Subject: Robot arm for our neutral buoyancy tank

We are a university space robotics group. We test how a robot could service satellites, and for that we need a remotely operated arm with a gripper, on its own floor stand. We will build two a year in our own workshop and repair them between dives.

The arm works under 12.2 m of fresh water beside divers, and on the bench in air. It needs a reach of at least 1.2 m from its mounting face to the tool face, and must carry 13.6 kg at full stretch, in air too. It must bring a tool to the work at any angle, and move its elbow round an obstacle while the tool stays still.

The gripper holds astronaut handrails, 35 by 19 mm with rounded edges, and objects up to 100 mm wide, with at least 250 N. Other tools take turning power from the arm: 35 N m through an 11.1 mm hexagon, or 1,500 rpm at 0.4 N m.

The tank floor has four M16 anchors on a 540 mm circle. The shoulder should stand 0.9 to 1.2 m above it. Our crane lifts 200 kg. Later we want to add a second arm and a camera boom to the same stand.

Motor supply is 48 V in air, 32 V with divers in the water, and 600 W in both cases. A separate 28 V supply stays on. One stop button must take all drive away without relying on software; the arm may then sink, but no faster than 30° a second. No cable or hose may run loose along the arm.

The operator needs a stereo view of the worksite and a close view of the jaws. We also record contact forces.

This is a premium research instrument. Function comes before cost, but two a year will not pay for special tooling.

---

## What full stretch in air asks

In water the work is floated. On the bench nothing helps, so air sets the loads. The payload weighs 13.6 × 9.81 = 133 N and hangs in the jaws, 175 mm beyond the tool coupler. I allow 50 kg for the arm beyond shoulder pitch, centred 0.67 m out, and about 80 kg for the whole arm.

- Shoulder: 133 × 1.36 + 50 × 9.81 × 0.67 = 510 N m.
- Column: about 800 N m, an estimate from the same masses.

## Eight axes and a side-stepped elbow

| Choice | Alternative | Why it loses |
|---|---|---|
| Eight turning axes | Six | Six fix the tool's pose and leave the elbow no freedom |
| Elbow offset 152.4 mm | Elbow in line | Links 136.5 mm across could not fold side by side; the offset leaves 15.9 mm between their tubes |
| Wrist axes crossing in one ball | Wrist axes in a row | Each extra length adds to the payload's lever |
| Air inside, 27.5 kPa over the water | Sealed at surface pressure | 12.2 m of water presses 4.8 kN on a 226 mm port; the air presses 1.1 kN outward |

Seven axes would free the elbow. The eighth gives the wrist another way round awkward angles. Reach is 152.4 + 539 + √(512² + 152.4²) + 112 = 1,338 mm to the outer face of the tool coupler.

## Drives with a hole through the middle

Leads and air must reach the wrist ball from inside, so most drives are hollow. Each arm axis uses a strain wave gear and a frameless motor. In axes 1 to 5 the motor sits inside the gear's cup, round a cable tube. Peak torque is motor × ratio × 0.75, unless the reducer gives less.

| Axes | Need, N m | Motor side | Reducer peak | Lasting |
|---|---|---|---|---|
| Shoulder roll, pitch | 510 | 7.3 × 101 × 0.75 = 553 | 568 | 163 |
| Elbow roll, pitch | about 225 | 4 × 101 × 0.75 = 303 | 333 | 81 |
| Wrist roll | about 50 | 4 × 61 × 0.75 = 183 | 216 | 54 |
| Wrist pitch, yaw | about 50 | 1.7 × 120 × 0.75 = 153 | 87 | 41 |

The elbow's size 32 set would fail at the shoulder: 333 against 510. The shoulder gets size 40. Hand roll carries little when the load is centred, and uses the wrist's drive.

The structure follows the torque. Six M6 screws hold each large cup. At 14 kN each and 0.15 friction on a 27 mm radius they carry 340 N m. Three 6 mm pins take the other 210, or 2.6 kN each, which is 92 MPa in shear.

The shoulder roll bearings stand 62 mm apart, so some 640 N m puts about 10 kN on each. At elbow roll, up to 400 N m of bending over 46 mm gives 8.7 kN. Both go to the bearing supplier for confirmation.

## Water, air and leads

The regulator sits 1.09 m above the floor. Even at floor level the inside stays 27.5 − 10.7 = 16.8 kPa over the water. A small leak therefore blows bubbles out. Rotating joints have FKM lip seals, fixed ones EPDM O-rings. The column and gripper flood.

All the arm's leads run inside. Behind elbow roll and wrist roll they lie in a flat coil, so 576° of turning winds the coil and does not twist the bundle. Two loose turns in the head serve shoulder roll. At 32 V, 600 W is 19 A, so the motor rail has a 30 A fuse and 10 AWG leads.

## Tool face and gripper

Two concentric shafts reach the tool face: a slow 11.1 mm hexagon and a fast 5 mm shaft inside it. Tools need no motor of their own.

In the gripper the slow shaft turns one pinion between two racks, so both jaws move equally and in a straight line. At 15 mm pitch radius, 311 N on each jaw takes 2 × 311 × 0.015 = 9.3 N m. A friction hub adds 25 N m of drag and keeps the jaws shut after a stop. The drive then gives 34 of its 41 N m, and the rest is for friction in the slides. Each jaw travels 63.5 mm. Forcing them open after a stop takes 25 / 0.03 = 833 N on each. A diver's hand could be trapped, so the gripper needs a manual release from hub and drive alike, safe from knocks. That need is missed: how a gloved hand can part the racks from the pinion under load has to be worked out.

## Stopping without brakes

Brakes on eight axes would add length and mass where leverage is worst. Instead, the stop line disables each driver's gate buffer, and resistors turn on the three low transistors. These short the motor windings, which drag as the arm sinks. No software takes part. The 28 V rail stays on, so no axis loses its position.

## Pieces for two a year

Castings and mouldings need tooling that two arms cannot repay. Nearly everything is turned or milled, so seats are round, pockets have cutter radii and covers are screwed on.

| Family | Material | Process |
|---|---|---|
| Column, head, head covers, tees, housings, cages | 6061-T6 | Turned, milled |
| Spindle, drums, roll flanges, most wrist pieces | 7075-T6 | Turned, milled |
| Link sleeves, 2 mm wall | 304 | Turned from honed tube |
| Rotor shafts, bayonet plate | 303 | Turned, milled |
| Slow shaft, pinion | 420, hardened | Turned, milled; pinion hobbed; ground |
| Racks | 17-4PH, aged | Milled, hobbed |
| Encoder gears | Brass | Turned, hobbed |
| Jaw pads | 6061-T6 | Milled |
| Coil spools and anchors | PA12 | Laser sintered |

Motors, gear sets, bearings, seals, encoders, force sensor, cameras, connectors, rubber strip and band clamps are bought.

## Building and opening it

Each of the five large drives is built as a unit, then screwed into its joint. The stand goes up in clamped sections, followed by shoulder, upper arm, forearm and gripper. A band clamp and a blind-mate connector join each link, so a link comes off without unthreading a joint. With the link off, its sleeve slides off over the joint end and shows the cards. The head has ports for a second arm and a boom, closed by blank covers.

## Check against the brief

| Target | Verdict |
|---|---|
| Reach 1.2 m | Met: 1,338 mm to the coupler's outer face, 1,293 to the bayonet's |
| 13.6 kg at full stretch in air | Continuous holding missed; thermistors limit the time. Short lifts to be tested: 510 of 550 N m leaves little for acceleration. On the bench an overhead balancer must lift at least (510 − 163) / 1.16 = 299 N at the tool coupler. Its pull must be set from the weighed arm: 299 has no margin, and much more overloads the elbow when the jaws are empty. Will you accept one? |
| Any tool angle, free elbow | Eight axes leave 8 − 6 = 2 spare: one moves the elbow, the other the wrist. The tool turns up to 45 + 100 = 145° from the forearm; which angles the joint limits and the links themselves bar at each place has to be worked out |
| 12.2 m depth | To be tested |
| 200 kg | Met dry: 165 kg, partly estimated. Leaving the tank, the column still holds up to π × 1.02² × 7.55 = 25 kg of water. 190 is too close for an estimate, so the stand must be weighed first and raised slowly enough to drain |
| Anchors, shoulder height | Met: 540 mm circle, 1,050 mm. The bench needs the same anchors: 178.6 × 9.81 × 0.3 = 526 N m of weight can't hold down 800, nor can 165 × 9.81 × 0.3 = 486 hold the empty arm's 800 − 133 × 1.67 = 578 |
| Handrail, 100 mm, 250 N | Met on size: 127 mm travel, and a 21 mm groove for the rail's 19. 311 N depends on the special gear sets |
| 35 N m tool drive | 41 N m, on the same condition |
| 1,500 rpm at 0.4 N m | 0.5 N m lasting; to be tested at 32 V |
| 600 W | Met: the controller limits the drives' sum to 600 W at the supply. All eight axes and both tool drives at rated torque and speed would need about 780 W at their outputs |
| Stop, 30° a second | Estimated at 20; to be tested |
| No loose cables on the arm | Met: leads and air run inside |
| Stereo and close views | Stereo covers only work in front of the head, and how much of it depends on the lenses, still to be chosen for their field. Work straight out from the arm's port lies behind them: a second pair must cover it. Close view missed: the jaw guide blocks the wrist camera within 37° of lining up with it, and elsewhere the gripper's rim, 74 mm in radius, hides the shut jaws from a lens 78 mm off the axis. Two cameras, further out and a quarter turn apart round the ball, must share the one video line through a switch; their cost in wrist yaw has to be worked out |
| Contact forces | In water, to be tested. In air with full payload the sensor saturates: about 90 N m against 75.7. The balancer pulls 0.25 m beyond it and leaves 90 − 299 × 0.25 = 15. If you refuse the balancer, a sensor with a range well above 90 must replace this one, and will read light touches less finely |
| Second arm and boom | Ports met; loads with both fitted to be checked. A second arm makes 165 + 80 = 245 kg, too much for the crane, so it must be lifted separately. The boom's camera and the second stereo pair need another socket, as all three video lines are taken |
| Cost | Not costed |

The weakest point is the wrist gearing. Stock sets this short give about 28 N m, which leaves (28 − 25) / 0.03 = 100 N at each jaw. They must be ordered to 41 N m, and 87 at peak.

Upright rails are the other weak point. At 0.2 friction smooth pads would hold 2 × 311 × 0.2 = 124 N along a rail, less than the payload, and a missed rung would drop the load. So each pad's groove is lined with 2 mm of EPDM rubber. The pads are aluminium, because acetal hardly takes a bond. The rubber must reach 2 × 133 / (2 × 311) = 0.43 friction, twice the bare need, and that is to be tested wet. Until then an upright rail must be gripped under a rung or post. An object too big for the groove meets only the smooth faces beside it, which hold the same 124 N. At full payload in air it must lie on the lower jaw. Does that suit your work, or must those faces be lined too?

The model that follows lacks the manual release, the second stereo pair and the two close cameras. I won't release it until the jaws can be freed by hand, hold an upright rail in the wet test and show in the close view. On the bench the arm doesn't move before the stand is anchored, and lifting also waits for the balancer.

design.py (build123d, millimetres) builds the pieces and their assembly, and ends with product, the parts list, where each made piece names the folder of its shop programs. Its other words: bodies: what moves as one, the first standing still; joins: how the copies of a body hold; joints: a tree, each at 0 in the pose drawn; stops: copies that meet at the end of a range; couples: gears, screws, belts and cables; springs: their two ends; cables: drawn only; order: each copy with the way it comes from, and how far; show: about six seconds of the product at work; stands: false if it is held, hung or bolted down; mounted: what a wall, door or bench holds; yearly: how many are made in a year; spec: the ratings, loads, sizes and flows of such a product; drives: what moves each axis; tools: tool points with their payload; tolerances: datums, sizes and fits that matter, by piece. Part 1 of 6:

FILE: design.py
"""Ranger dexterous arm on its head and column, with the parallel jaw gripper and a handrail fixture."""

import math
from collections import defaultdict
from types import SimpleNamespace

from build123d import *


# ---------------------------------------------------------------- sizes

EDGE = 0.5  # lead-in on turned edges
LEAD_W, LEAD_L = 0.8, 1.4  # 30 degree lead-in of a bore that takes an O-ring
FIT = 0.025  # radial play of a pilot, taken off the spigot
BOND = 0.02  # radial gap of a bonded seat
NIP = (0.008, 0.01, 0.02)  # radial interference of press fits: under 15, up to 60 and over 60 across
SLIP = 0.015  # radial play of the outer rings that are clamped and not pressed
FLOAT = 0.008  # radial play of an outer ring that slides under a spring
TICK_D, TICK_DEPTH = 2, 0.3  # zero marks, engraved with a ball mill
DOWEL = 6
DOWEL_TIGHT, DOWEL_SLIP = DOWEL - 0.02, DOWEL + 0.03
DOWEL_IN_CUP, DOWEL_IN_RING, DOWEL_POSITION = DOWEL + 0.1, DOWEL + 0.2, 0.04  # in the bought gear sets, retaining compound fills the play that the holes' scatter needs
STOP_PIN, STOP_PROUD, STOP_SLOT = (4, 8), 3.5, 4.2  # end stops of the bayonet and the jaws
GAP = 0.5  # between links that turn against each other
CORD, GROOVE_W, GROOVE_D, GLAND_W = 2, 2.8, 1.5, 2.5  # O-rings, their grooves, and their room between two shoulders: 20 to 25% squeeze
PITCH = {3: 0.5, 4: 0.7, 5: 0.8, 6: 1, 8: 1.25, 10: 1.5, 12: 1.75, 16: 2, 25: 1.5}
CLEARANCE = {3: 3.4, 4: 4.5, 5: 5.5, 6: 6.6, 8: 9, 10: 11}
CAP_HEAD = {3: 5.5, 4: 7, 5: 8.5, 6: 10, 8: 13, 10: 16, 12: 18}
CABLE_WAY = 17
SUNK_HEAD = 2.24  # countersunk heads, times the thread

# Skeleton
LINK_R = 136.5 / 2
SHOULDER_HEIGHT = 1050
SHOULDER_OUT, UPPER_ARM, ELBOW_OFFSET, FOREARM, SKEW = 152.4, 539, 152.4, 512, 45
POSE = (-27, 24.5, 78.5, -141, 242, 0, 6.5, -28.5)  # axes 1 to 8, from the straight arm

# Stand
BASE_D, BASE_T, BASE_EDGE, ANCHOR_PCD, ANCHOR_D = 600, 25, 1, 540, 17.5
FOOT_R, FOOT_Z, FOOT_T, FOOT_PCD = 143, 22, 12, 266
DRAIN_FROM, DRAIN_W, DRAIN_D = 85, 16, 7  # the column floods and drains by a channel in the base plate, under its foot and the pad
LOWER_R, UPPER_R, COLUMN_BORE_R, COLUMN_PILOT_R, COLUMN_ROOT_R, COLUMN_VEE_R = 111, 120, 102, 108, 115, 123
MID_JOINT, TOP_JOINT = 576, 872
PAD_R, PAD_TOP, PAD_CORD_Z = 210, 418, 325
HEAD, HEAD_EDGE, PORT_R, PORT_PCD, COVER_R, COVER_T = 317.5, 2, 113, 264, 145, 9
HEAD_BOTTOM = SHOULDER_HEIGHT - HEAD / 2
NECK_PCD, NECK_T = 274, 5
PORT_DEPTH, HEAD_BORE = 97, 190
PORT_LEAD, HEAD_POINTS = 2, 135
PORT_TOP, HOOD_T, EYE_SPAN, EYE_D, PANE_D = 36, 18, 52, 30, 36
PORT_DOME_R, PORT_RELIEF_W, PORT_RELIEF_SPAN, PORT_POINTS_PCD = 112, 16, 120, 170
SOCKETS = [(-45, -40), (0, -60), (45, -40)]
SOCKET_THREADS = {"Motor power socket": 25, "Control socket": 12, "Data socket": 16}  # three sizes, so that no plug fits another's socket
AIR_PORTS = [(-40, 40), (40, 40)]  # regulator and relief valve
FUSE_L, FUSE_W, FUSE_H, FUSE_EAR = 72, 22, 20, 5  # behind the connector plate

# Large drives. z = 0 is the foot of the flexible cup, and the motor lies inside the cup
LARGE = SimpleNamespace(name="Shoulder", size=40, cup_r=50.8, length=76, ring_r=66, ring_w=17, ring_pcd=118, screw=6, stator_r=42.5, stack=23, gap_r=32,
                        rotor_r=25.5, case_r=47, top=57, plate_r=73, plate_pcd=132, plate_screw=6)
MEDIUM = SimpleNamespace(name="Elbow", size=32, cup_r=40.6, length=68, ring_r=53, ring_w=14, ring_pcd=96, screw=5, stator_r=35, stack=18, gap_r=25.5,
                         rotor_r=20, case_r=38.5, top=52, plate_r=61, plate_pcd=113, plate_screw=4)
BOSS_R, BOSS_BORE_R, BOSS_T, BOSS_PCD, BOSS_THREAD = 33, 19, 5, 54, 6
CUP_DOWEL_ANGLES = (30, 150, 270)
PLATE_T, CASE_FLOOR, STACK_Z, WINDING = 12, 15, 21, 4
ROTOR_BEARING = (25, 37, 7)  # 6805 C3. The rear one is bonded in and locates the rotor; the front one slides
WAVE_WASHER = SimpleNamespace(bore=30.5, outside=36.6, sheet=0.4, fitted=1.5, free=2.6)
CAP_LIP, CAP_PILOT = 2, 2
FRONT_SEAT = CAP_LIP + WAVE_WASHER.fitted + ROTOR_BEARING[2]  # from the case's top to the front bearing's shoulder
SHAFT_END_R, SHAFT_BORE_R, SHAFT_FLAT, SHAFT_TAIL = 12, 10.25, 11.3, -16.5
TUBE_R, TUBE_BORE_R, TUBE_TAIL, TUBE_HEAD = 9.5, 8.5, -28, 8.5
TUBE_THREAD, TUBE_NUT_R, TUBE_NUT_SEAT = 22, 14.25, 3.5  # a ring nut holds the cable tube in its hub
LEAD_ANGLE, READER_ANGLE, READER_R, ENCODER_ANGLE = 90, 210, 29, 330
MODULE, TUBE_TEETH, WHEEL_TEETH, GEAR_Z, GEAR_W, GEAR_PLAY, WHEEL_BORE = 0.6, 40, 66, -27.5, 5, 0.04, 4.05
ENCODER_R = MODULE * (TUBE_TEETH + WHEEL_TEETH) / 2

# Behind axes 3 and 5 the harness lies side by side in a coil like a clock spring, from an anchor on the motor plate to a spool on the cable tube.
# Its 500 of length can wind from 2.1 to 4 turns, and the axis uses 2.2 to 3.8
HARNESS_T, HARNESS_TURNS, HARNESS_Z = 3.5, 3, (-52, -31)
SPOOL_BORE_R, SPOOL_R, SPOOL_GUARD_R, SPOOL_WALL, SPOOL_SPIGOT, SPOOL_MOUTH, PRINT_PLAY = 7.5, 12, 36, 2, 10, 110, 0.1
ANCHOR_ANGLE, ANCHOR_R, ANCHOR_SLOT, ANCHOR_WALL, ANCHOR_SPAN, ANCHOR_FOOT, ANCHOR_SPREAD, COIL_BAY_R = 120, 41.5, 4, 2, 16, 4, 15, 46

# Shoulder roll, from the mounting face
FLANGE_R, FLANGE_TOP, FLANGE_BACK, FLANGE_SEAT = 148, 44, -10, 6
ROLL_BEARING, ROLL_BEARING_Z = (152.4, 171.45, 9.5), (22, -40)
ROLL_SHIM, ROLL_SHOULDER_R = 0.5, 82
ROLL_SEAL, ROLL_SEAL_Z = (152, 164, 6), 33
ROLL_CUP_Z, BELL_PCD, BELL_PILOT_R, BELL_BACK = 4, 204, 92, -84
NECK_R, NECK_Z, NECK_PILOT_R = 81, FLANGE_TOP + GAP, 61

# Shoulder pitch, along its axis from the arm's centre line toward the can
BARREL_R, BARREL_LOW, BARREL_TOP, BAY_R = 85, -66, 52, 56
PITCH_CUP_Z = 14
PITCH_BEARING, PITCH_BEARING_Z, SUPPORT_BEARING_Z = (139.7, 155.6, 8), 60, 60
SUPPORT_FLOAT = 0.4  # the support ring finds its place along the axis from the yoke
SUPPORT_SEAL, SUPPORT_SEAL_Z, SKIRT_R = (144, 156, 5), (54.5, 72.5), 69.8
PITCH_SEAL, PITCH_THREAD, PITCH_END, PITCH_HUB_TOP = (144, 152, 5), 158, 80, 86
SPIGOT_TOP, SEAT_TOP, SEAT_PCD, CAN_PCD, CAN_PILOT_R = 80, 88, 130, 156, 60
CAN_CONE, CAN_TOP, CAN_BORE_R, DOME_TOP, CAN_FLOOR = 122, 241, 64, 256, 101
DOME_Z, DOME_R, DOME_LEDGE_R, DOME_RING = (228, 236), 60.5, 62, (61, 65.2, 1.1)  # its flange lies between a ledge and a spiral ring
BOSS_Z, BOSS_FACE, BOSS_SCREW = (93, 117), 92, 14
PLUG_TOP, PLUG_THREAD, PLUG_TIP = 92, 25, 74
YOKE_X, YOKE_Y, YOKE_BACK, YOKE_FRONT, YOKE_CABLE = 72, 40, 98, 146, 124
TONGUE_SCREWS = [(z, y) for z in (114, 137) for y in (-31, 31)]
TONGUE_DOWELS = [(125.5, y) for y in (-31, 31)]
PAD_NOTCH = (66, 45, 127.5)
COVER_TOP, COVER_PCD, TONGUE_T = 88, 153, 9
SCALLOP_W, SCALLOP_SPAN, SCALLOP_FLOOR = 10, 25, 79
CHANNEL_X, CHANNEL_W, CHANNEL_D, YOKE_PORT, YOKE_PORT_D = (-24, 52), 20, 13.3, 18, 22  # the cable way in the lower cover
TUNNEL_D, TUNNEL_Z, TUNNEL_SLOPE, TUNNEL_L = 11.5, 79, 10, 70  # it is drilled under the face that seals

# Medium joints, from the foot of the cup
ROLL3_Z, ELBOW_CUP_X, HOUSING_END, VEE_Z = 183, -15, 76, 87
DRUM_BEARING, DRUM_BEARING_Z = (114.3, 127, 12.7), (6, 52)
DRUM_SEAL, DRUM_THREAD, MEDIUM_BAY_R = (114, 122, 5), 130, 53.5
VEE_ROOT_R, VEE_R, VEE_PILOT_R = 58, 64, 54.5
ROLL_RIM_R, ROLL_RIM_TOP = 41, 82.5  # the rim inside a roll flange carries the link's bending from the ridge to the screws
KEY_R, KEY_ANGLES, KEY = 60, (30, 180), (4, 6)  # two pins clock each clamp joint

# Card bays, from the clamp joint
CAGE_R, CAGE_BORE_R, SLEEVE_BORE_R, NUT_THREAD, NUT_Z, NUT_FLATS = 63, 52.25, 66.25, 130, (12, 25), 139
UPPER_CAGE = SimpleNamespace(length=197, floor=188, cards=5, spacer=50, screws=(45, 90, 150, 210, 270, 315))  # two screws stand aside for the elbow's bearing bore
FORE_CAGE = SimpleNamespace(length=269, floor=234, cards=8, spacer=34, screws=range(30, 360, 60))
CAGE_FLOOR_T, CAGE_PCD, CAGE_HOLE_R, CAGE_CABLE, WINDOW_W = 9, 76, 18, 36, 60
CARD_R, CARD_T, CARD_HOLE_R, FRAME_BORE_R, FRAME_H, ROD_PCD = 52, 1.6, 10, 44, 19, 96
PLUG_X, PLUG_Z, NOTCH_W, NOTCH_H, LANE_R = 42, 3, 52, 15, 56.5  # the plugs lie flat, and their leads run along the windows on both sides
PLUGS = {name: (side * PLUG_X, y) for side, row in ((1, {"motor power": -9.5, "motor": 9, "trunk in": -8, "trunk on": 8, "28 V in": -12, "28 V on": 4}),
                                                   (-1, {"sensors": -14, "absolute": -0.5, "force": -14, "lamp": 0, "camera": -4})) for name, y in row.items()}
PLUGS["bus"], RIBBON_X = (-45.5, 15), -52  # one ribbon runs along each stack, with a socket pressed on at each card
RAIL_POSTS, RAIL_POST_H = [(28, 8), (28, -8)], 16  # plus and minus of the motor rail, under the first card
LINK_FLANGE_R, LINK_FLANGE_T, LINK_PCD, CARRIER_T = 32, 3, 56, 3  # the connector inside each clamp joint
AIR_SLOT, AIR_SLOT_END, AIR_HOLE, AIR_HOLE_PCD = (6, 3), 38, 9, 82  # the air's way past that connector
CARD_PITCH = FRAME_H + CARD_T

# Elbow
ELBOW_HALF, ELBOW_NECK, CAP_THREAD, BUSH, ELBOW_SEAM = 62, -72, 114, (56, 60, 6), 34
PLATE_END, WING, ARCH_R, HEEL_R = -123.5, -48, 70, 50
PLATE_SCREWS = [(-56, 53), (-106, 54), (-82, -2)]
RIDGE_R, RIDGE_W, RIDGE_H, RIDGE_FROM, RIDGE_SPAN = 61, 9, 10, -8, 86
DUCT_ANGLE, DUCT_HALF, DUCT_H, DUCT_ROW, DUCT_STEP, DUCT_FIRST = 35, 29, 20, 23, 40, 22
DUCT_END, DUCT_SLANT, DUCT_PORT = (-82, -50), 40, 22
GASKET_R = 13.2  # from the cable way's middle to the cord's
HUB_SCREW_R, HUB_SCREW_ANGLES, NOSE_SCREW_R, NOSE_SCREW_ANGLES = 22, range(75, 286, 42), 24, (138, 222)  # from the cable way's direction, clear of the gasket
HUB_DOWEL_PCD = 93  # four pins carry the elbow's torque from the rigid ring through the hub into the drive plate
WING_DOWELS = [(-84, 46), (-112, -52)]

# Wrist modules. z = 0 is the output face of the cup, and the motor lies behind it
FLAT_CUP_R, FLAT_RING_R, FLAT_RING_Z, FLAT_RING_PCD, FLAT_BOSS_PCD, FLAT_BOSS_T = 25.4, 37, (-14, -8), 67, 34, 3
FLAT_RING_SCREWS = 12  # they hold the rigid ring against the gear's peak torque by friction
FLAT_CASE_R, FLAT_STATOR_R, FLAT_GAP_R, FLAT_STACK, FLAT_ROTOR_R, FLAT_BACK = 38.5, 30, 21.5, (-27, -17), 16.5, (-32.5, -30)
POST_BEARING = (17, 26, 5)  # 6803 C3. Both rings are bonded: they hold the rotor against the wave generator's thrust
CROSS_BEARING, CROSS_Z, COLLAR_R, COLLAR_TOP, WRIST_SEAL = (50, 66, 8), 2, 27, 18, (54, 62, 4)
CELL_R, CELL_FLANGE_R, CELL_FACE, CELL_PCD, CELL_NOTCH = 36, 46, -3, 84, 44
CUP_BORE_R, CUP_PILOT, POST_RECESS, LEAD_GROOVE = 10, 2.5, (23.2, 1), (3.4, 1.4)
MAGNET_R, HOME_R, HOME_Z = 24.5, 29.7, (-6.5, 0.5)  # hand roll's home switch

# Wrist, from its centre
SENSOR_R, SENSOR_Z, SENSOR_PCD, STUB_Z, STUB_TOP = 45, (-182, -146), 54, -156, -126
SENSOR_PILOT, SENSOR_ROOM = 4, 1  # the wrist base centres on the sensor's measuring plate, and stands clear of its housing
CONE, BASE_FACE, TIP_R = 177, -94, 75  # the base's cone is radius + depth = CONE
DISC_R, DISC_BACK, DISC_RIM, DISC_FACE, CHEEK_SEAT, DISC_SEAL = 97, -77, (-72, -64), -52, -60, (180, 187, 4)
DISC_BROW, DISC_FLAT_R = (92.5, CHEEK_SEAT + 0.5), 54
SWELL, SWELL_Z, DISC_HOLES = ((19, 44), (15, 66), (2, 88)), -65, (42, 72)
PITCH6_Z, YAW_X, HAND_Z, SLOW_Z = -91, 73, 40, 2.5
COIL_R, COIL_FLOOR, COIL_TURNS, ACCESS_PLUG = 31, -135, 2.6, 12  # the leads to the hand lie coiled behind the pitch motor
RING_SCREWS = [(x * 70 * math.sin(math.radians(28)), y * 70 * math.cos(math.radians(28))) for x in (-1, 1) for y in (-1, 1)]
CHEEK_SCREWS, CHEEK_CABLE = [(72, -23), (72, 23), (82, -13), (82, 13)], 82.5
CHEEK_WAY = 9  # it passes under the idler cover's O-ring
CROSS_COVER_X, CROSS_COVER_T, CROSS_COVER_BARS, CROSS_COVER_SPAN = -49, 2, ((46, 6), (20, 9)), 11
BIG_R, BIG_X, BIG_THREAD = 71, (56, 76, 99, 109), 104
SMALL_R, SMALL_X, SMALL_THREAD, TRUNNION_BEARING, TRUNNION_SEAL, TRUNNION_PCD = 46, (64, 95), 72, (30, 42, 7), (30, 38, 4), 45
BALL_R, BALL_FLAT, BALL_SEAM, BALL_PILOT_R, BALL_FRONT = 65, 55, 29, 52, 57
DRAW_SCREW, DRAW_ANGLES, DRAW_Z, DRAW_OFFSET, DIMPLE = (5, 8), (22, 158, 202, 338), 24.8, 0.1, 2  # they hold the ball's cap from under the cheeks
SEAM_PIN, SEAM_PIN_R, SEAM_PIN_PROUD = (3, 8), 54.7, 2.4  # it clocks the cap
CAMERA_X, CAMERA_Z, CAMERA_W, LENS_X, LAMP_FACE = 97, (47.5, 73), 44, 78, ((-38, 58), (-60, 73))
CAMERA_SCREWS = [(-50, -15), (-50, 15)]
FAST_STATOR_R, FAST_GAP_R, FAST_STACK, FAST_ROTOR_R, FAST_R, FAST_TIP = 27, 19, (-48, -34), 14, 2.5, 92
FAST_BEARING, FAST_SEAL, SLOW_BEARING, SLOW_SEAL = (7, 14, 5), (5, 12, 4), (40, 51, 5), (13, 19, 3)  # the fast shaft's are 687, with bonded outer rings
SLOW_R, HEX_AF, HEX_Z = 6.5, 11.1, (77, 88)  # 7/16 inch drive hexagon
LUG_R, LUG_Z, LUG_SPAN, BAYONET_R, NOSE_R, NOSE_TOP = 34, (62, 67.5), 50, 28, 16, 76
LUG_ANGLE, LUG_PLAY, BAYONET_TURN, BAYONET_STOP_R = 30, 0.1, 60, 22.5
BOLT_R, BOLT_D, BOLT_Z, BOLT_NECK, BOLT_LIFT = 25, (7.02, 8.1), (64.2, 72, 100), (84, 92), 4  # the tool lock, under the tool post's pocket
BOLT_SPRING = SimpleNamespace(wire=0.8, outer=7.5, coils=5, free=15)
PLUNGER_R, PLUNGER_L = 23, 16

# Gripper, along the tool axis from the wrist centre
COUPLER_R, COUPLER_Z, COUPLER_PCD = 36.5, (59, 112), 56
MIDDLE_BEARING, PINION_BEARING = (20, 32, 7), (15, 24, 5)  # 6804 and 6802
BELL_STEPS = [(36, 137), (67.5, 157), (67.5, 184), (74, 191), (74, 206)]
GUIDE_Z, GUIDE_L, GUIDE_HALF, GUIDE_PCD = (206, 210, 218), 190, 39, 138
RAIL_TOP, RAIL_Y, RAIL_SCREWS = 227.5, (27.1, 47), (-76, 0, 76)
JAW_MODULE, JAW_TEETH, JAW_PLAY, JAW_TRAVEL = 1.5, 20, 0.06, 63.5
RACK_X, RACK_Y, RACK_Z, RACK_SCREWS = (-73, 92), (18, 27, 32), (212, 218, 228), (30, 55, 80)
RACK_GAPS, RACK_STOP = range(-15, 3), (-60, 22.5)
SLIDE_X, SLIDE_TOP, FINGER_X, FINGER_SQUARE, FINGER_MID = (18, 96), 239, (44, 50, 104), 25.4, 74
BRAKE_R, BRAKE_FLANGE, BRAKE_Z, BRAKE_SLEEVE_R, PINION_HEX_TOP = 22.5, (32, 9), (111, 150), 11, 126  # the friction hub on the pinion
JAW_Z, JAW_W, PAD_X, PAD_Z, GRIP_Z = (245, 322), 90, 27, (260, 314), 287
FACING_T = 2  # rubber in the pads' grooves

# Bores of the O-rings that lie in faces
SPINDLE_RING, PLUG_RING, SEAT_RING, HUB_RING, YOKE_RING, CAGE_RING, BASE_RING, CHEEK_RING, COLLAR_RING, EYE_RING = 142, 32, 117, 134, 24, 112, 151, 11, 44, 34
DUCT_RINGS = (30, 27)

# Handrail fixture, from the middle of its frame
RAIL_W, RAIL_T, RAIL_WALL, FRAME_W, FRAME_L, RUNG_Y, GRIP_Y, GRIP_TILT = 35, 19, 2, 330, 1215, 287, 21, 4.5  # astronaut's handrail section
POST_X, POST_Y, POST_W, POST_TOP, X_PLATE_Z, X_PLATE_T = (130, 186), 131, 50, 135, 167, 6
KNOB_AT, KNOB_H = (246, 152), 82
FOAM_T, POST_FOAM, TIE_T = 78, (100, 48, 12), 1.5


# ---------------------------------------------------------------- features

class Via(tuple):
    """A point on an arc between its two neighbours."""


def outline(points, edge=EDGE, plane=Plane.XZ):
    """A closed section. Square outer corners are broken by edge; a third number is a corner's own chamfer, or its radius if negative."""
    spots = [Vector(p[0], p[1]) for p in points]
    sense = math.copysign(1, sum(a.cross(b).Z for a, b in zip(spots, spots[1:] + spots[:1])))
    path = []
    for k, (point, p) in enumerate(zip(points, spots)):
        before, after = k - 1, (k + 1) % len(points)
        u, v = spots[before] - p, spots[after] - p
        angle = math.radians(u.get_angle(v))
        plain = p.X > 0 and not any(isinstance(points[i], Via) for i in (before, k, after))
        outer = plain and v.cross(u).Z * sense > 0 and angle < 1.8 and min(u.length, v.length) > 2.9 * edge
        size = point[2] if len(point) > 2 else edge * outer
        u, v = u.normalized(), v.normalized()
        if size > 0:
            path += [(p + u * size, False), (p + v * size, False)]
        elif size < 0:
            leg, rise = -size / math.tan(angle / 2), -size / math.sin(angle / 2) + size
            path += [(p + u * leg, False), (p + (u + v).normalized() * rise, True), (p + v * leg, False)]
        else:
            path.append((p, isinstance(point, Via)))
    with BuildSketch(plane) as section:
        with BuildLine():
            for (a, a_on_arc), (b, b_on_arc), (c, _) in zip(path, path[1:] + path[:1], path[2:] + path[:2]):
                if b_on_arc:
                    ThreePointArc(a, b, c)
                elif not a_on_arc and (b - a).length > 1e-6:
                    Line(a, b)
        make_face()
    return section.sketch


def turn(points, edge=EDGE, plane=Plane.XY, mode=Mode.ADD):
    """Revolves a half section of (radius, height) points about the plane's z axis."""
    revolve(outline(points, edge, Plane(plane.origin, plane.x_dir, -plane.y_dir)), Axis(plane.origin, plane.z_dir), mode=mode)


def prism(points, low, high, plane=Plane.XY, mode=Mode.ADD):
    extrude(outline(points, 0, plane.offset(low)), high - low, plane.z_dir, mode=mode)


def block(x, y, z, mode=Mode.ADD):
    with Locations((sum(x) / 2, sum(y) / 2, sum(z) / 2)):
        Box(x[1] - x[0], y[1] - y[0], z[1] - z[0], mode=mode)


def pocket(place, length, width, radius, depth, above=0):
    with BuildSketch(Plane(place).offset(above)) as mouth:
        RectangleRounded(length, width, radius)
    extrude(mouth.sketch, -depth - above, mode=Mode.SUBTRACT)


def tube(inner, outer, low, high):
    return [(inner, low), (outer, low), (outer, high), (inner, high)]


def groove(radius, start, way=1, into=-1):
    """The four corners of an O-ring groove, met going up (way 1) or down."""
    floor, end = radius + into * GROOVE_D, start + way * GROOVE_W
    return [(radius, start, 0), (floor, start), (floor, end), (radius, end, 0)]


def nip(d):
    return NIP[(d >= 15) + (d > 60)]


def bore_for(bearing):
    """Radius of a housing that grips a bearing's outer ring."""
    return bearing[1] / 2 - nip(bearing[1])


def slip_bore(bearing):
    return bearing[1] / 2 + SLIP


def journal_for(bearing):
    """Radius of a shaft in a bearing: k5 in the small ones."""
    return bearing[0] / 2 + nip(bearing[0]) / (1 if bearing[0] > 60 else 2)


def on_ball(radius, z):
    return (math.sqrt(radius**2 - z**2), z)


def polar(radius, angle):
    return (radius * math.cos(math.radians(angle)), radius * math.sin(math.radians(angle)))


def sector(inner, outer, middle, span):
    a, b = middle - span / 2, middle + span / 2
    return [polar(inner, a), polar(outer, a), Via(polar(outer, middle)), polar(outer, b), polar(inner, b), Via(polar(inner, middle))]


def at(x, y, z, way=(0, 0, 1)):
    """A place on a face; way points out of the metal."""
    return Location(Plane((x, y, z), x_dir=(0, 1, 0) if abs(way[0]) > 0.9 else Vector(1, 0, 0) - Vector(way) * way[0], z_dir=way))


def circle_of(pcd, count, z, way=1, start=None):
    start = 180 / count if start is None else start
    return [at(*polar(pcd / 2, start + 360 * k / count), z, (0, 0, way)) for k in range(count)]


def spokes(radius, count, z, start=0):
    return [Rot(0, 0, start + 360 * k / count) * at(radius, 0, z, (1, 0, 0)) for k in range(count)]


def sunk(places, depth):
    return [p * Pos(0, 0, -depth) for p in places]


def drill(places, d, depth, above=0):
    with Locations(*sunk(places, -above)):
        Cylinder(d / 2, depth + above, align=(Align.CENTER, Align.CENTER, Align.MAX), mode=Mode.SUBTRACT)


def tap(places, size, depth, above=0):
    """A blind thread, drilled two pitches deeper."""
    drill(places, size, depth, above)
    drill(places, round(size - PITCH[size] + 0.01, 1), depth + 2 * PITCH[size])


def ream(places, d, depth, deeper=1):
    """A blind hole for a dowel, drilled deeper than it is reamed."""
    drill(places, d, depth)
    drill(places, round(d - 0.2, 1), depth + deeper)


def ring_groove(place, bore):
    """For an O-ring of this bore round a place on a face."""
    middle = (bore + CORD) / 2
    turn(tube(middle - GROOVE_W / 2, middle + GROOVE_W / 2, -GROOVE_D, 0), 0, Plane(place), Mode.SUBTRACT)


def face_groove(bore, z, way=1, x=0):
    """The same round the z axis, or x beside it; way points out of the metal."""
    ring_groove(at(x, 0, z, (0, 0, way)), bore)


def lead_in(places, radius, length):
    """A 30 degree cone at the mouth of a bore."""
    with Locations(*places):
        Cone(radius, radius + length * math.tan(math.radians(30)), length, align=(Align.CENTER, Align.CENTER, Align.MAX), mode=Mode.SUBTRACT)


def arc_pocket(radius, middle, span, width, floor, top):
    """A curved slot round the z axis."""
    with BuildSketch(Plane.XY.offset(floor)) as slot:
        SlotArc(Edge.make_circle(radius, start_angle=middle - span / 2, end_angle=middle + span / 2), width)
    extrude(slot.sketch, top - floor, UP, mode=Mode.SUBTRACT)


def tick_line(first, second, angle, inset):
    """The path of the cutter's centre for a zero mark, between two corners of a turned section. The metal lies on the right."""
    a, b = Vector(*first), Vector(*second)
    way = (b - a).normalized()
    rise = Vector(-way.Y, way.X) * (TICK_D / 2 - TICK_DEPTH)
    return [Vector(*polar(p.X, angle), p.Y) for p in (a + way * inset + rise, b - way * inset + rise)]


def tick(line):
    r, length = TICK_D / 2, (line[1] - line[0]).length
    turn([(0, -r), Via(polar(r, -45)), (r, 0), (r, length), Via((polar(r, 45)[0], length + polar(r, 45)[1])), (0, length + r)], 0, Plane(line[0], z_dir=line[1] - line[0]), Mode.SUBTRACT)


def port_seat(places, bore):
    """For an O-ring round a cable's hole."""
    drill(places, bore + 2 * CORD, GROOVE_D)


def counterbore(places, size, depth, above):
    """places are the seats of the heads."""
    drill(places, CLEARANCE[size], depth)
    drill(places, CAP_HEAD[size] + (0.5 if size == 4 else 1), 0, above)


def countersink(places, size, depth):
    drill(places, CLEARANCE[size], depth)
    with Locations(*places):
        Cone(size / 2, SUNK_HEAD * size / 2, (SUNK_HEAD - 1) * size / 2, align=(Align.CENTER, Align.CENTER, Align.MAX), mode=Mode.SUBTRACT)


def gear_outline(module, teeth, backlash):
    """Involute teeth at 20 degrees, each flank drawn as one arc."""
    pitch_r = module * teeth / 2
    base_r, tip_r, root_r = pitch_r * math.cos(math.radians(20)), pitch_r + module, pitch_r - 1.25 * module
    involute = lambda r: math.tan(a := math.acos(min(base_r / r, 1))) - a
    half = lambda r: math.degrees((math.pi * module - 2 * backlash) / (4 * pitch_r) + involute(pitch_r) - involute(r))
    points = []
    for k in range(teeth):
        flank = lambda r, side: polar(r, 360 * k / teeth + side * half(r))
        points += [flank(root_r, -1), Via(flank(pitch_r, -1)), flank(tip_r, -1), flank(tip_r, 1), Via(flank(pitch_r, 1)), flank(root_r, 1)]
    return points


ALONG_X = Plane((0, 0, 0), x_dir=(0, 0, 1), z_dir=(1, 0, 0))
AGAINST_X = Plane((0, 0, 0), x_dir=(0, 0, 1), z_dir=(-1, 0, 0))
UP, DOWN = (0, 0, 1), (0, 0, -1)
QUARTERS = [(1, 1), (-1, 1), (-1, -1), (1, -1)]

# ---------------------------------------------------------------- stand

FOOT_SCREWS = circle_of(FOOT_PCD, 8, FOOT_Z + FOOT_T)
NECK_SCREWS = circle_of(NECK_PCD, 8, HEAD_BOTTOM - NECK_T, -1)
HEAD_FACES = {"arm": Plane((0, -HEAD / 2, 0), (0, 0, 1), (0, -1, 0)), "spare": Plane((0, HEAD / 2, 0), (0, 0, 1), (0, 1, 0)), "top": Plane.XY.offset(HEAD / 2),
              "front": Plane((-HEAD / 2, 0, 0), (0, -1, 0), (-1, 0, 0)), "back": Plane((HEAD / 2, 0, 0), (0, 1, 0), (1, 0, 0))}
HOOD_SCREWS = [at(x, y, PORT_TOP + HOOD_T - 3) for x in (-45, -15, 15, 45) for y in (-32, 32)]
FUSE_SCREWS = [at(side * (FUSE_L / 2 - 5), 0, -FUSE_EAR, DOWN) for side in (-1, 1)]


def make_base_plate():
    with BuildPart() as plate:
        turn([(0, 0), (BASE_D / 2, 0), (BASE_D / 2, BASE_T, BASE_EDGE), (FOOT_R + 0.1, BASE_T), (FOOT_R + 0.1, FOOT_Z), (0, FOOT_Z)], 0)
        anchors = circle_of(ANCHOR_PCD, 4, BASE_T)  # for M16 floor anchors
        drill(anchors, ANCHOR_D, BASE_T)
        with Locations(*anchors):
            Cone(ANCHOR_D / 2, ANCHOR_D / 2 + BASE_EDGE, BASE_EDGE, align=(Align.CENTER, Align.CENTER, Align.MAX), mode=Mode.SUBTRACT)
        tap(sunk(FOOT_SCREWS, FOOT_T), 8, 15)
        pocket(at(BASE_D / 2, 0, BASE_T), BASE_D - 2 * DRAIN_FROM, DRAIN_W, DRAIN_W / 2 - 1, DRAIN_D)
    return plate.part


def vee(root, tip, face, way):
    """Half of a clamp joint's ridge, from its root out to the joint face."""
    return [(root, face - way * (4 + (tip - root) * 0.35)), (tip, face - way * 4, 0), (tip, face)][::way]


def column_socket(z):
    return [(COLUMN_ROOT_R, z - 14), *vee(COLUMN_ROOT_R, COLUMN_VEE_R, z, 1), (COLUMN_PILOT_R, z), (COLUMN_PILOT_R, z - 6), (COLUMN_BORE_R, z - 6)]


def column_spigot(z):
    return [(COLUMN_BORE_R, z - 5), (COLUMN_PILOT_R - 2 * FIT, z - 5), (COLUMN_PILOT_R - 2 * FIT, z), *vee(COLUMN_ROOT_R, COLUMN_VEE_R, z, -1)]


LOWER_COLUMN = [(COLUMN_BORE_R, FOOT_Z), (FOOT_R, FOOT_Z), (FOOT_R, FOOT_Z + FOOT_T), (LOWER_R, FOOT_Z + FOOT_T), (LOWER_R, MID_JOINT - 20), *column_socket(MID_JOINT)]
UPPER_COLUMN = [*column_spigot(MID_JOINT), (COLUMN_ROOT_R, MID_JOINT + 14), (UPPER_R, MID_JOINT + 14), (UPPER_R, TOP_JOINT - 14), *column_socket(TOP_JOINT)]
NECK_RING = [*column_spigot(TOP_JOINT), (COLUMN_ROOT_R, HEAD_BOTTOM - NECK_T), (COVER_R, HEAD_BOTTOM - NECK_T), (COVER_R, HEAD_BOTTOM), (PORT_R - 2 * FIT, HEAD_BOTTOM),
             (PORT_R - 2 * FIT, HEAD_BOTTOM + 5), (COLUMN_BORE_R, HEAD_BOTTOM + 5)]


def make_lower_column():
    with BuildPart() as column:
        turn(LOWER_COLUMN)
        drill(FOOT_SCREWS, CLEARANCE[8], FOOT_T)
    return column.part


def make_upper_column():
    with BuildPart() as column:
        turn(UPPER_COLUMN)
        for z, depth in ((MID_JOINT + 75, 8), (MID_JOINT + 95, 8), (TOP_JOINT - 95, UPPER_R - COLUMN_BORE_R + 1)):
            drill(spokes(UPPER_R, 4, z, 45), 5.5, depth, 1)  # mounting points for fittings; the top row goes through, and vents the column
    return column.part


def make_neck_ring():
    with BuildPart() as ring:
        turn(NECK_RING)
        countersink(NECK_SCREWS, 6, NECK_T)
    return ring.part


def make_head():
    with BuildPart() as head:
        for plane, mode in ((Plane.XY, Mode.ADD), (Plane.YZ, Mode.INTERSECT), (Plane.ZX, Mode.INTERSECT)):
            prism([(x * HEAD / 2, y * HEAD / 2, HEAD_EDGE) for x, y in QUARTERS], -HEAD / 2, HEAD / 2, plane, mode)
        drill([Location(HEAD_FACES["front"])], HEAD_BORE, HEAD)
        drill([at(0, 0, -HEAD / 2, DOWN)], 2 * PORT_R, 6)
        for name, face in HEAD_FACES.items():
            drill([Location(face)], 2 * PORT_R, PORT_DEPTH)
            lead_in([Location(face)], PORT_R, PORT_LEAD)
            tap([Location(face) * p for p in circle_of(PORT_PCD, 8, 0)], 6 if name in ("front", "back") else 10, 19)
        tap(circle_of(NECK_PCD, 8, -HEAD / 2, -1), 6, 13)
        drill([at(i * HEAD_POINTS, j * HEAD_POINTS, -HEAD / 2, DOWN) for i, j in QUARTERS], 8.5, 12)  # mounting points for fittings
    return head.part


PORT_SPIGOT = [(PORT_R - 2 * FIT, FLANGE_BACK), *groove(PORT_R - 2 * FIT, -7), (PORT_R - 2 * FIT, 0)]
BLANK_COVER = [(0, 0), (PORT_R - 8, 0), (PORT_R - 8, FLANGE_BACK), *PORT_SPIGOT, (COVER_R, 0), (COVER_R, COVER_T, 2), (0, COVER_T)]
PORT_COVER = [(0, PORT_TOP - 8), (84, PORT_TOP - 8), (PORT_R - 8, 14), (PORT_R - 8, FLANGE_BACK), *PORT_SPIGOT, (COVER_R, 0), (COVER_R, COVER_T, 2), (124, COVER_T),
              (122, 22, -5), (PORT_DOME_R - 1, 24), (108, 31, -6), (90, PORT_TOP, -20), (0, PORT_TOP)]
EYES = [at(side * EYE_SPAN / 2, 0, PORT_TOP) for side in (-1, 1)]


def make_blank_cover():
    """Closes the ports of the second arm and the camera arm"""
    with BuildPart() as cover:
        turn(BLANK_COVER)
        countersink(circle_of(PORT_PCD, 8, COVER_T), 10, COVER_T)
    return cover.part


def make_connector_plate():
    with BuildPart() as plate:
        turn(BLANK_COVER)
        drill(circle_of(PORT_PCD, 8, COVER_T), CLEARANCE[6], COVER_T)
        for (x, y), size in zip(SOCKETS + AIR_PORTS, [*SOCKET_THREADS.values(), 16, 16]):
            drill([at(x, y, COVER_T)], size, COVER_T)
        tap(sunk(FUSE_SCREWS, FUSE_EAR), 4, 6.2)
    return plate.part


def make_fuse_holder():
    with BuildPart() as holder:
        block((-FUSE_L / 2, FUSE_L / 2), (-FUSE_W / 2, FUSE_W / 2), (-FUSE_EAR, 0))
        block((10 - FUSE_L / 2, FUSE_L / 2 - 10), (-FUSE_W / 2, FUSE_W / 2), (-FUSE_H, 0))
        drill(FUSE_SCREWS, CLEARANCE[4], FUSE_EAR)
    return holder.part


def make_port_cover():
    with BuildPart() as cover:
        turn(PORT_COVER)
        drill(circle_of(PORT_PCD, 8, COVER_T), CLEARANCE[6], COVER_T)
        for middle in (90, 270):  # the step stays only in a band across the cameras
            arc_pocket(PORT_DOME_R + PORT_RELIEF_W / 2, middle, PORT_RELIEF_SPAN, PORT_RELIEF_W, COVER_T, PORT_TOP)
        drill(circle_of(PORT_POINTS_PCD, 6, PORT_TOP), 4.2, 4)  # mounting points for fittings
        drill(EYES, EYE_D, 8)
        for eye in EYES:
            face_groove(EYE_RING, PORT_TOP, x=eye.position.X)
        tap(sunk(HOOD_SCREWS, HOOD_T - 3), 3, 6)
    return cover.part


def make_camera_hood():
    with BuildPart() as hood:
        prism([(-56, -39, -3), (56, -39, -3), (56, 39, -3), (-56, 39, -3)], PORT_TOP, PORT_TOP + HOOD_T)
        pocket(at(0, 0, PORT_TOP + HOOD_T), 98, 48, 6, 6)
        drill(sunk(EYES, 6 - HOOD_T), PANE_D + 0.4, 4)
        drill(sunk(EYES, -HOOD_T), EYE_D - 2, HOOD_T)
        counterbore(HOOD_SCREWS, 3, HOOD_T, 3)
    return hood.part


def make_round(points, edge=EDGE):
    """Any piece that is only its turned section."""
    with BuildPart() as piece:
        turn(points, edge)
    return piece.part


HEAD_CAMERA = [(0, -12), (EYE_D / 2 - BOND, -12), (EYE_D / 2 - BOND, PORT_TOP), (11, PORT_TOP), (11, PORT_TOP + 7), (0, PORT_TOP + 7)]
HEAD_PANE = tube(0, PANE_D / 2, PORT_TOP + HOOD_T - 10, PORT_TOP + HOOD_T - 6)
REGULATOR = [(2, -12), (8, -12), (8, 0), (12, 0), (12, 8), (24, 10), (24, 30), (12, 36), (5, 36), (5, 48), (2, 48)]
RELIEF_VALVE = [(2, -12), (8, -12), (8, 0), (12, 0), (12, 22), (2, 22)]
COLUMN_PAD = [(LOWER_R, FOOT_Z + 24), (FOOT_R + 6, FOOT_Z + 24), (FOOT_R + 6, BASE_T), (PAD_R + 10, BASE_T, -10), (PAD_R + 5, PAD_CORD_Z - 50, -100), (PAD_R - 14, PAD_CORD_Z, -20),
              (PAD_R + 14, PAD_TOP - 6), (LOWER_R, PAD_TOP - 6)]
PAD_FOAM = tube(LOWER_R + 1, PAD_R + 10, PAD_TOP - 6, PAD_TOP)


def make_bulkhead_socket(name):
    r = SOCKET_THREADS[name] / 2
    return make_round([(0, -12), (r, -12), (r, 0), (r + 5, 0), (r + 5, 8), (r + 2, 8), (r + 2, 14), (r + 4, 14), (r + 4, 32), (r - 1, 42), (0, 42)])


def make_pad_foam():
    return make_round(PAD_FOAM, 0)


def make_band_clamp(root, tip, outer):
    """V-band clamp with its T-bolt latch."""
    mouth = 4 + (tip - root - 1.5) * 0.35
    with BuildPart() as clamp:
        half = [(outer, 9.5), (outer - 1, 9.5), (outer - 1, 4.8), (root + 1.5, mouth + 1.5), (root + 1.5, mouth), (tip + 1, 3.65)]
        turn(half + [(r, -z) for r, z in half[::-1]], 0)
        with Locations(*[Rot(0, 0, math.degrees(s / outer)) * Pos(outer + 2.5, 0, 0) for s in (-20, 20)]):
            Cylinder(6, 17)
        with Locations(Pos(outer + 5, 10, 0) * Rot(90, 0, 0)):
            Cylinder(3, 72)
        turn([(0, -4), (5.5, -4), (5.5, 8), (0, 8)], 1, Plane((outer + 5, 28, 0), (1, 0, 0), (0, 1, 0)))  # the nut
        with Locations(*[Rot(0, 0, math.degrees(s / outer)) * Pos(outer, 0, z) * Rot(0, 90, 0) for s in (-50, -40, 46, 56) for z in (-4.5, 4.5)],
                       *[Rot(0, 0, angle) * Pos(outer, 0, 0) * Rot(0, 90, 0) for angle in range(72, 289, 54)]):
            Cylinder(2.5, 1.4)  # rivets
    return clamp.part


# ---------------------------------------------------------------- large drives

CUP_BOSS_SCREWS = circle_of(BOSS_PCD, 6, BOSS_THREAD + 0.5 - PLATE_T, -1, 0)
LEAD_HOLE = [at(*polar(BOSS_PCD / 2, LEAD_ANGLE), CASE_FLOOR)]
CUP_DOWELS = [at(*polar(BOSS_PCD / 2, angle), 0) for angle in CUP_DOWEL_ANGLES]
READER_SCREW = [at(*polar(READER_R, READER_ANGLE), -PLATE_T - 2.7, DOWN)]
ENCODER_SEAT = [at(*polar(ENCODER_R, ENCODER_ANGLE), -PLATE_T, DOWN)]
ANCHOR_SCREWS = [at(*polar(ANCHOR_R + 3, ANCHOR_ANGLE + side * ANCHOR_SPREAD), -PLATE_T - ANCHOR_FOOT, DOWN) for side in (-1, 1)]


def motor_plate(drive):
    return tube(BOSS_BORE_R, drive.plate_r - FIT, -PLATE_T, 0)


def make_motor_plate(drive):
    with BuildPart() as plate:
        turn(motor_plate(drive))
        drill(circle_of(drive.plate_pcd, 8, 0), CLEARANCE[drive.plate_screw], PLATE_T)
        counterbore(CUP_BOSS_SCREWS, BOSS_THREAD, PLATE_T, PLATE_T)
        drill(LEAD_HOLE, 6.6, CASE_FLOOR + PLATE_T)
        drill(CUP_DOWELS, DOWEL_TIGHT, PLATE_T)
        tap(sunk(READER_SCREW, 2.7), 3, 7)
        tap(ENCODER_SEAT, 6, 7)
        if drive is MEDIUM:
            tap(sunk(ANCHOR_SCREWS, ANCHOR_FOOT), 3, 7)
    return plate.part

def motor_case(drive):
    seat_r, seat_z, mouth_r = ROTOR_BEARING[1] / 2 + BOND, CASE_FLOOR - ROTOR_BEARING[2], drive.stator_r + 1.5
    return [(16, -4), (BOSS_BORE_R - FIT, -4), (BOSS_BORE_R - FIT, BOSS_T), (drive.case_r, BOSS_T, 1.5), (drive.case_r, drive.top), (mouth_r, drive.top), (mouth_r, drive.top - 6),
            (drive.stator_r + BOND, drive.top - 6, 0), (drive.stator_r + BOND, STACK_Z), (drive.stator_r - 1.5, STACK_Z, 0), (drive.stator_r - 1.5, CASE_FLOOR),
            (seat_r, CASE_FLOOR), (seat_r, seat_z), (16, seat_z)]


def make_motor_case(drive):
    with BuildPart() as case:
        turn(motor_case(drive))
        drill(circle_of(BOSS_PCD, 6, BOSS_T, -1, 0), BOSS_THREAD, CASE_FLOOR - BOSS_T)
        drill(LEAD_HOLE, 6.6, CASE_FLOOR - BOSS_T)
    return case.part


def motor_cap(drive):
    """Its pilot centres it in the case's bore, in front of the stator."""
    seat_r, top, nose = ROTOR_BEARING[1] / 2 + FLOAT, drive.top, drive.top - 6 - CAP_PILOT
    return [(seat_r, top - FRONT_SEAT), (22, top - FRONT_SEAT), (22, nose), (drive.stator_r, nose), (drive.stator_r, top - 6), (drive.stator_r + 1.5, top - 6), (drive.stator_r + 1.5, top),
            (WAVE_WASHER.bore / 2, top), (WAVE_WASHER.bore / 2, top - CAP_LIP), (seat_r, top - CAP_LIP)]


def make_motor_cap(drive):
    with BuildPart() as cap:
        turn(motor_cap(drive))
        drill(circle_of(BOSS_PCD + 4, 2, drive.top), 3.4, 3)  # for the pin spanner
    return cap.part


def make_wave_washer():
    """Three waves, at its fitted height."""
    wave = (WAVE_WASHER.fitted - WAVE_WASHER.sheet) / 2
    rims = [Edge.make_spline([(*polar(d / 2, angle), wave + polar(wave, 3 * angle)[0]) for angle in range(0, 360, 10)], periodic=True) for d in (WAVE_WASHER.bore, WAVE_WASHER.outside)]
    with BuildPart() as washer:
        extrude(Face.make_surface_from_curves(*rims), WAVE_WASHER.sheet, UP)
    return washer.part


def rotor_shaft(drive):
    journal, rear, front, hub = journal_for(ROTOR_BEARING), CASE_FLOOR, drive.top - FRONT_SEAT, drive.rotor_r - BOND
    return [(SHAFT_BORE_R, SHAFT_TAIL), (SHAFT_END_R - BOND, SHAFT_TAIL), (SHAFT_END_R - BOND, rear - 8), (journal, rear - 7.5), (journal, rear), (14, rear), (14, STACK_Z - 2),
            (hub + 2, STACK_Z - 2), (hub + 2, STACK_Z), (hub, STACK_Z), (hub, STACK_Z + drive.stack), (14, STACK_Z + drive.stack), (14, front), (journal, front),
            (journal, drive.length - drive.ring_w), (SHAFT_END_R - BOND, drive.length - drive.ring_w), (SHAFT_END_R - BOND, drive.length), (SHAFT_BORE_R, drive.length)]


def make_rotor_shaft(drive):
    with BuildPart() as shaft:
        turn(rotor_shaft(drive))
        block((SHAFT_FLAT, 20), (-10, 10), (drive.length - drive.ring_w, drive.length), Mode.SUBTRACT)  # drives the wave generator
    return shaft.part


def cable_tube(drive):
    foot, top, relief = drive.length + GAP, drive.length + TUBE_HEAD, drive.length + TUBE_NUT_SEAT - 0.3
    return [(TUBE_BORE_R, TUBE_TAIL, 0.3), (TUBE_R - BOND, TUBE_TAIL, 0.3), (TUBE_R - BOND, foot), (14, foot), (14, foot + 1), (12 - FIT, foot + 1), (12 - FIT, relief, 0.3),
            (TUBE_THREAD / 2 - 0.7, relief), (TUBE_THREAD / 2 - 0.7, relief + 1.5), (TUBE_THREAD / 2, relief + 1.5, 0), (TUBE_THREAD / 2, top), (TUBE_BORE_R, top, 1)]


def make_cable_tube(drive):
    return make_round(cable_tube(drive))


TUBE_NUT = tube(TUBE_THREAD / 2, TUBE_NUT_R, TUBE_NUT_SEAT, TUBE_HEAD)


def make_tube_nut():
    with BuildPart() as nut:
        turn(TUBE_NUT)
        block((-TUBE_NUT_R, TUBE_NUT_R), (-1.75, 1.75), (TUBE_HEAD - 1.5, TUBE_HEAD), Mode.SUBTRACT)  # for the tubular key
    return nut.part


def make_coil_spool():
    """Its spigot is bonded into the cable tube's tail. The leads pass the drum's mouth, which faces +x, and are bedded there in silicone."""
    low, high = HARNESS_Z
    spigot, inside = TUBE_BORE_R - PRINT_PLAY, SPOOL_R - SPOOL_WALL
    with BuildPart() as spool:
        turn([(inside, low), (SPOOL_R, low), (SPOOL_R, high), (SPOOL_GUARD_R, high), (SPOOL_GUARD_R, high + SPOOL_WALL), (TUBE_R, high + SPOOL_WALL), (TUBE_R, TUBE_TAIL), (spigot, TUBE_TAIL),
              (spigot, TUBE_TAIL + SPOOL_SPIGOT), (SPOOL_BORE_R, TUBE_TAIL + SPOOL_SPIGOT), (SPOOL_BORE_R, high + 3, -4), (inside, high)], 0)
        prism(sector(inside - 1, SPOOL_R + 1, 0, SPOOL_MOUTH), low, high, mode=Mode.SUBTRACT)
    return spool.part


def make_coil_anchor():
    """The leads lie in its slot, bedded in silicone."""
    half, foot = ANCHOR_SLOT / 2, -PLATE_T - ANCHOR_FOOT
    with BuildPart() as anchor:
        prism(sector(ANCHOR_R - half - ANCHOR_WALL, ANCHOR_R + 9, ANCHOR_ANGLE, 2 * ANCHOR_SPREAD + 12), foot, -PLATE_T)
        prism(sector(ANCHOR_R - half - ANCHOR_WALL, ANCHOR_R + half + ANCHOR_WALL, ANCHOR_ANGLE, ANCHOR_SPAN), HARNESS_Z[0], foot)
        prism(sector(ANCHOR_R - half, ANCHOR_R + half, ANCHOR_ANGLE, 2 * ANCHOR_SPAN), *HARNESS_Z, mode=Mode.SUBTRACT)
        drill(ANCHOR_SCREWS, CLEARANCE[3], ANCHOR_FOOT)
    return anchor.part


def make_gear(teeth, bore):
    with BuildPart() as gear:
        prism(gear_outline(MODULE, teeth, GEAR_PLAY), 0, GEAR_W)
        Hole(bore / 2)
    return gear.part


def make_tube_gear():
    return make_gear(TUBE_TEETH, 2 * TUBE_R)


def make_encoder_wheel():
    return make_gear(WHEEL_TEETH, WHEEL_BORE)


def make_flexspline(drive):
    r = drive.cup_r - 0.1
    with BuildPart() as cup:
        turn([(BOSS_BORE_R, 0), (BOSS_R, 0), (BOSS_R, 0.6), (r - 3, 0.6), (r, 3.6), (r, drive.length), (r - 0.8, drive.length), (r - 0.8, 4), (r - 3.4, 1.4), (BOSS_R, 1.4), (BOSS_R, BOSS_T), (BOSS_BORE_R, BOSS_T)])
        drill(circle_of(BOSS_PCD, 6, BOSS_T, 1, 0), CLEARANCE[BOSS_THREAD], BOSS_T)
        drill(LEAD_HOLE, 6.6, CASE_FLOOR)
        drill(CUP_DOWELS, DOWEL_IN_CUP, 0, BOSS_T)  # bedded here, the motor plate's pins share the torque without play
    return cup.part


def make_circular_spline(drive, pinned=False):
    with BuildPart() as ring:
        turn(tube(drive.cup_r + 0.05, drive.ring_r - FIT, drive.length - drive.ring_w, drive.length))
        drill(circle_of(drive.ring_pcd, 8, drive.length), CLEARANCE[drive.screw], drive.ring_w)
        if pinned:
            drill(circle_of(HUB_DOWEL_PCD, 4, drive.length, 1, 0), DOWEL_IN_RING, 7.5)  # the pins of the elbow's hub are bedded here
    return ring.part


def make_wave_generator(bore_r, flat, outer_r, low, high):
    race = (high - low) / 4
    with BuildPart() as plug:
        turn([(bore_r, low, 0), (outer_r, low), (outer_r, high), (outer_r - race / 2, high), (outer_r - race / 2, high - race), (outer_r - 2 * race, high - race), (outer_r - 2 * race, high), (bore_r, high)])
        block((flat + BOND, bore_r + 1), (-5, 5), (low + 0.6, high - EDGE))
    return plug.part


def make_cup_generator(drive):
    return make_wave_generator(SHAFT_END_R, SHAFT_FLAT, drive.cup_r - 0.95, drive.length - drive.ring_w, drive.length)


def stator(outer_r, gap_r, low, high, winding):
    return [(gap_r, low), (gap_r + 1, low), (gap_r + 1, low - winding), (outer_r - 2, low - winding), (outer_r - 2, low), (outer_r, low), (outer_r, high), (outer_r - 2, high),
            (outer_r - 2, high + winding), (gap_r + 1, high + winding), (gap_r + 1, high), (gap_r, high)]


def make_stator(drive):
    return make_round(stator(drive.stator_r, drive.gap_r, STACK_Z, STACK_Z + drive.stack, WINDING))


def make_rotor(drive):
    return make_round(tube(drive.rotor_r, drive.gap_r - 0.6, STACK_Z, STACK_Z + drive.stack))


def make_race(bearing, outer):
    """One ring of a ball bearing, standing on z = 0."""
    bore, outside, width = bearing
    split, ball, play = bore / 2 + (outside - bore) / 6, (outside - bore) / 12, 0.03 * outer
    track = [(split + play, 0), (split + play, width / 3 - play), (split + ball + play, width / 3 - play, 0), (split + ball + play, 2 * width / 3 + play, 0), (split + play, 2 * width / 3 + play), (split + play, width)]
    rim = outside / 2 if outer else bore / 2
    return make_round([(rim, width, 0.3), (rim, 0, 0.3), *track], 0)


def make_thin_race(bearing, outer):
    bore, outside, width = bearing
    middle, land = (bore + outside) / 4, (outside - bore) / 16
    inner = [(bore / 2, 0, 0.4), (middle - land, 0), (middle - land, 1), (middle - 0.03, 1), (middle - 0.03, width - 1), (middle - land, width - 1), (middle - land, width), (bore / 2, width, 0.4)]
    return make_round([(2 * middle - p[0], *p[1:]) for p in inner] if outer else inner, 0)


def make_lip_seal(seal):
    bore, outside, width = seal
    lip, case = bore / 2 - 0.04, outside / 2 + 0.04  # as fitted, tight on shaft and seat
    return make_round([(bore / 2 + 0.5, 0), (case, 0, 0.4), (case, width, 0.4), (bore / 2 + 0.5, width), (lip, width * 0.7), (lip, width * 0.4)], 0)


def make_bush(bore, outside, length):
    return make_round(tube(bore / 2, outside / 2 + NIP[2], 0, length), 0.3)


def make_o_ring(bore):
    with BuildPart() as ring:
        Torus((bore + CORD) / 2, CORD / 2)
    return ring.part


CODE_DISC = [(SHAFT_END_R, SHAFT_TAIL), (20, SHAFT_TAIL), (20, SHAFT_TAIL + 1), (14, SHAFT_TAIL + 1), (14, SHAFT_TAIL + 4), (SHAFT_END_R, SHAFT_TAIL + 4)]
ENCODER_BODY = [(0, -6), (3, -6), (3, 0), (10, 0), (10, 10), (2.03, 10), (2.03, 4.2), (3.5, 4.2), (3.5, 2), (0, 2)]
ENCODER_SHAFT = [(0, 2.1), (3.4, 2.1), (3.4, 4.1), (2, 4.1), (2, -PLATE_T - GEAR_Z), (0, -PLATE_T - GEAR_Z)]


def make_read_head():
    with BuildPart() as head:
        block((15.5, READER_R + 4), (-5, 5), (-PLATE_T - 2.7, -PLATE_T))
        drill([at(READER_R, 0, -PLATE_T)], CLEARANCE[3], 3)
    return head.part


# ---------------------------------------------------------------- shoulder

FLANGE_SCREWS = circle_of(PORT_PCD, 8, FLANGE_SEAT)
BELL_SCREWS = circle_of(BELL_PCD, 8, FLANGE_BACK - 8, -1)
RING_FACE, BELL_SHOULDER = ROLL_CUP_Z - LARGE.length, ROLL_BEARING_Z[1] - ROLL_SHIM
FLANGE_TICK = tick_line((NECK_R + 2, FLANGE_TOP), (96, 38), 90, 1.5)
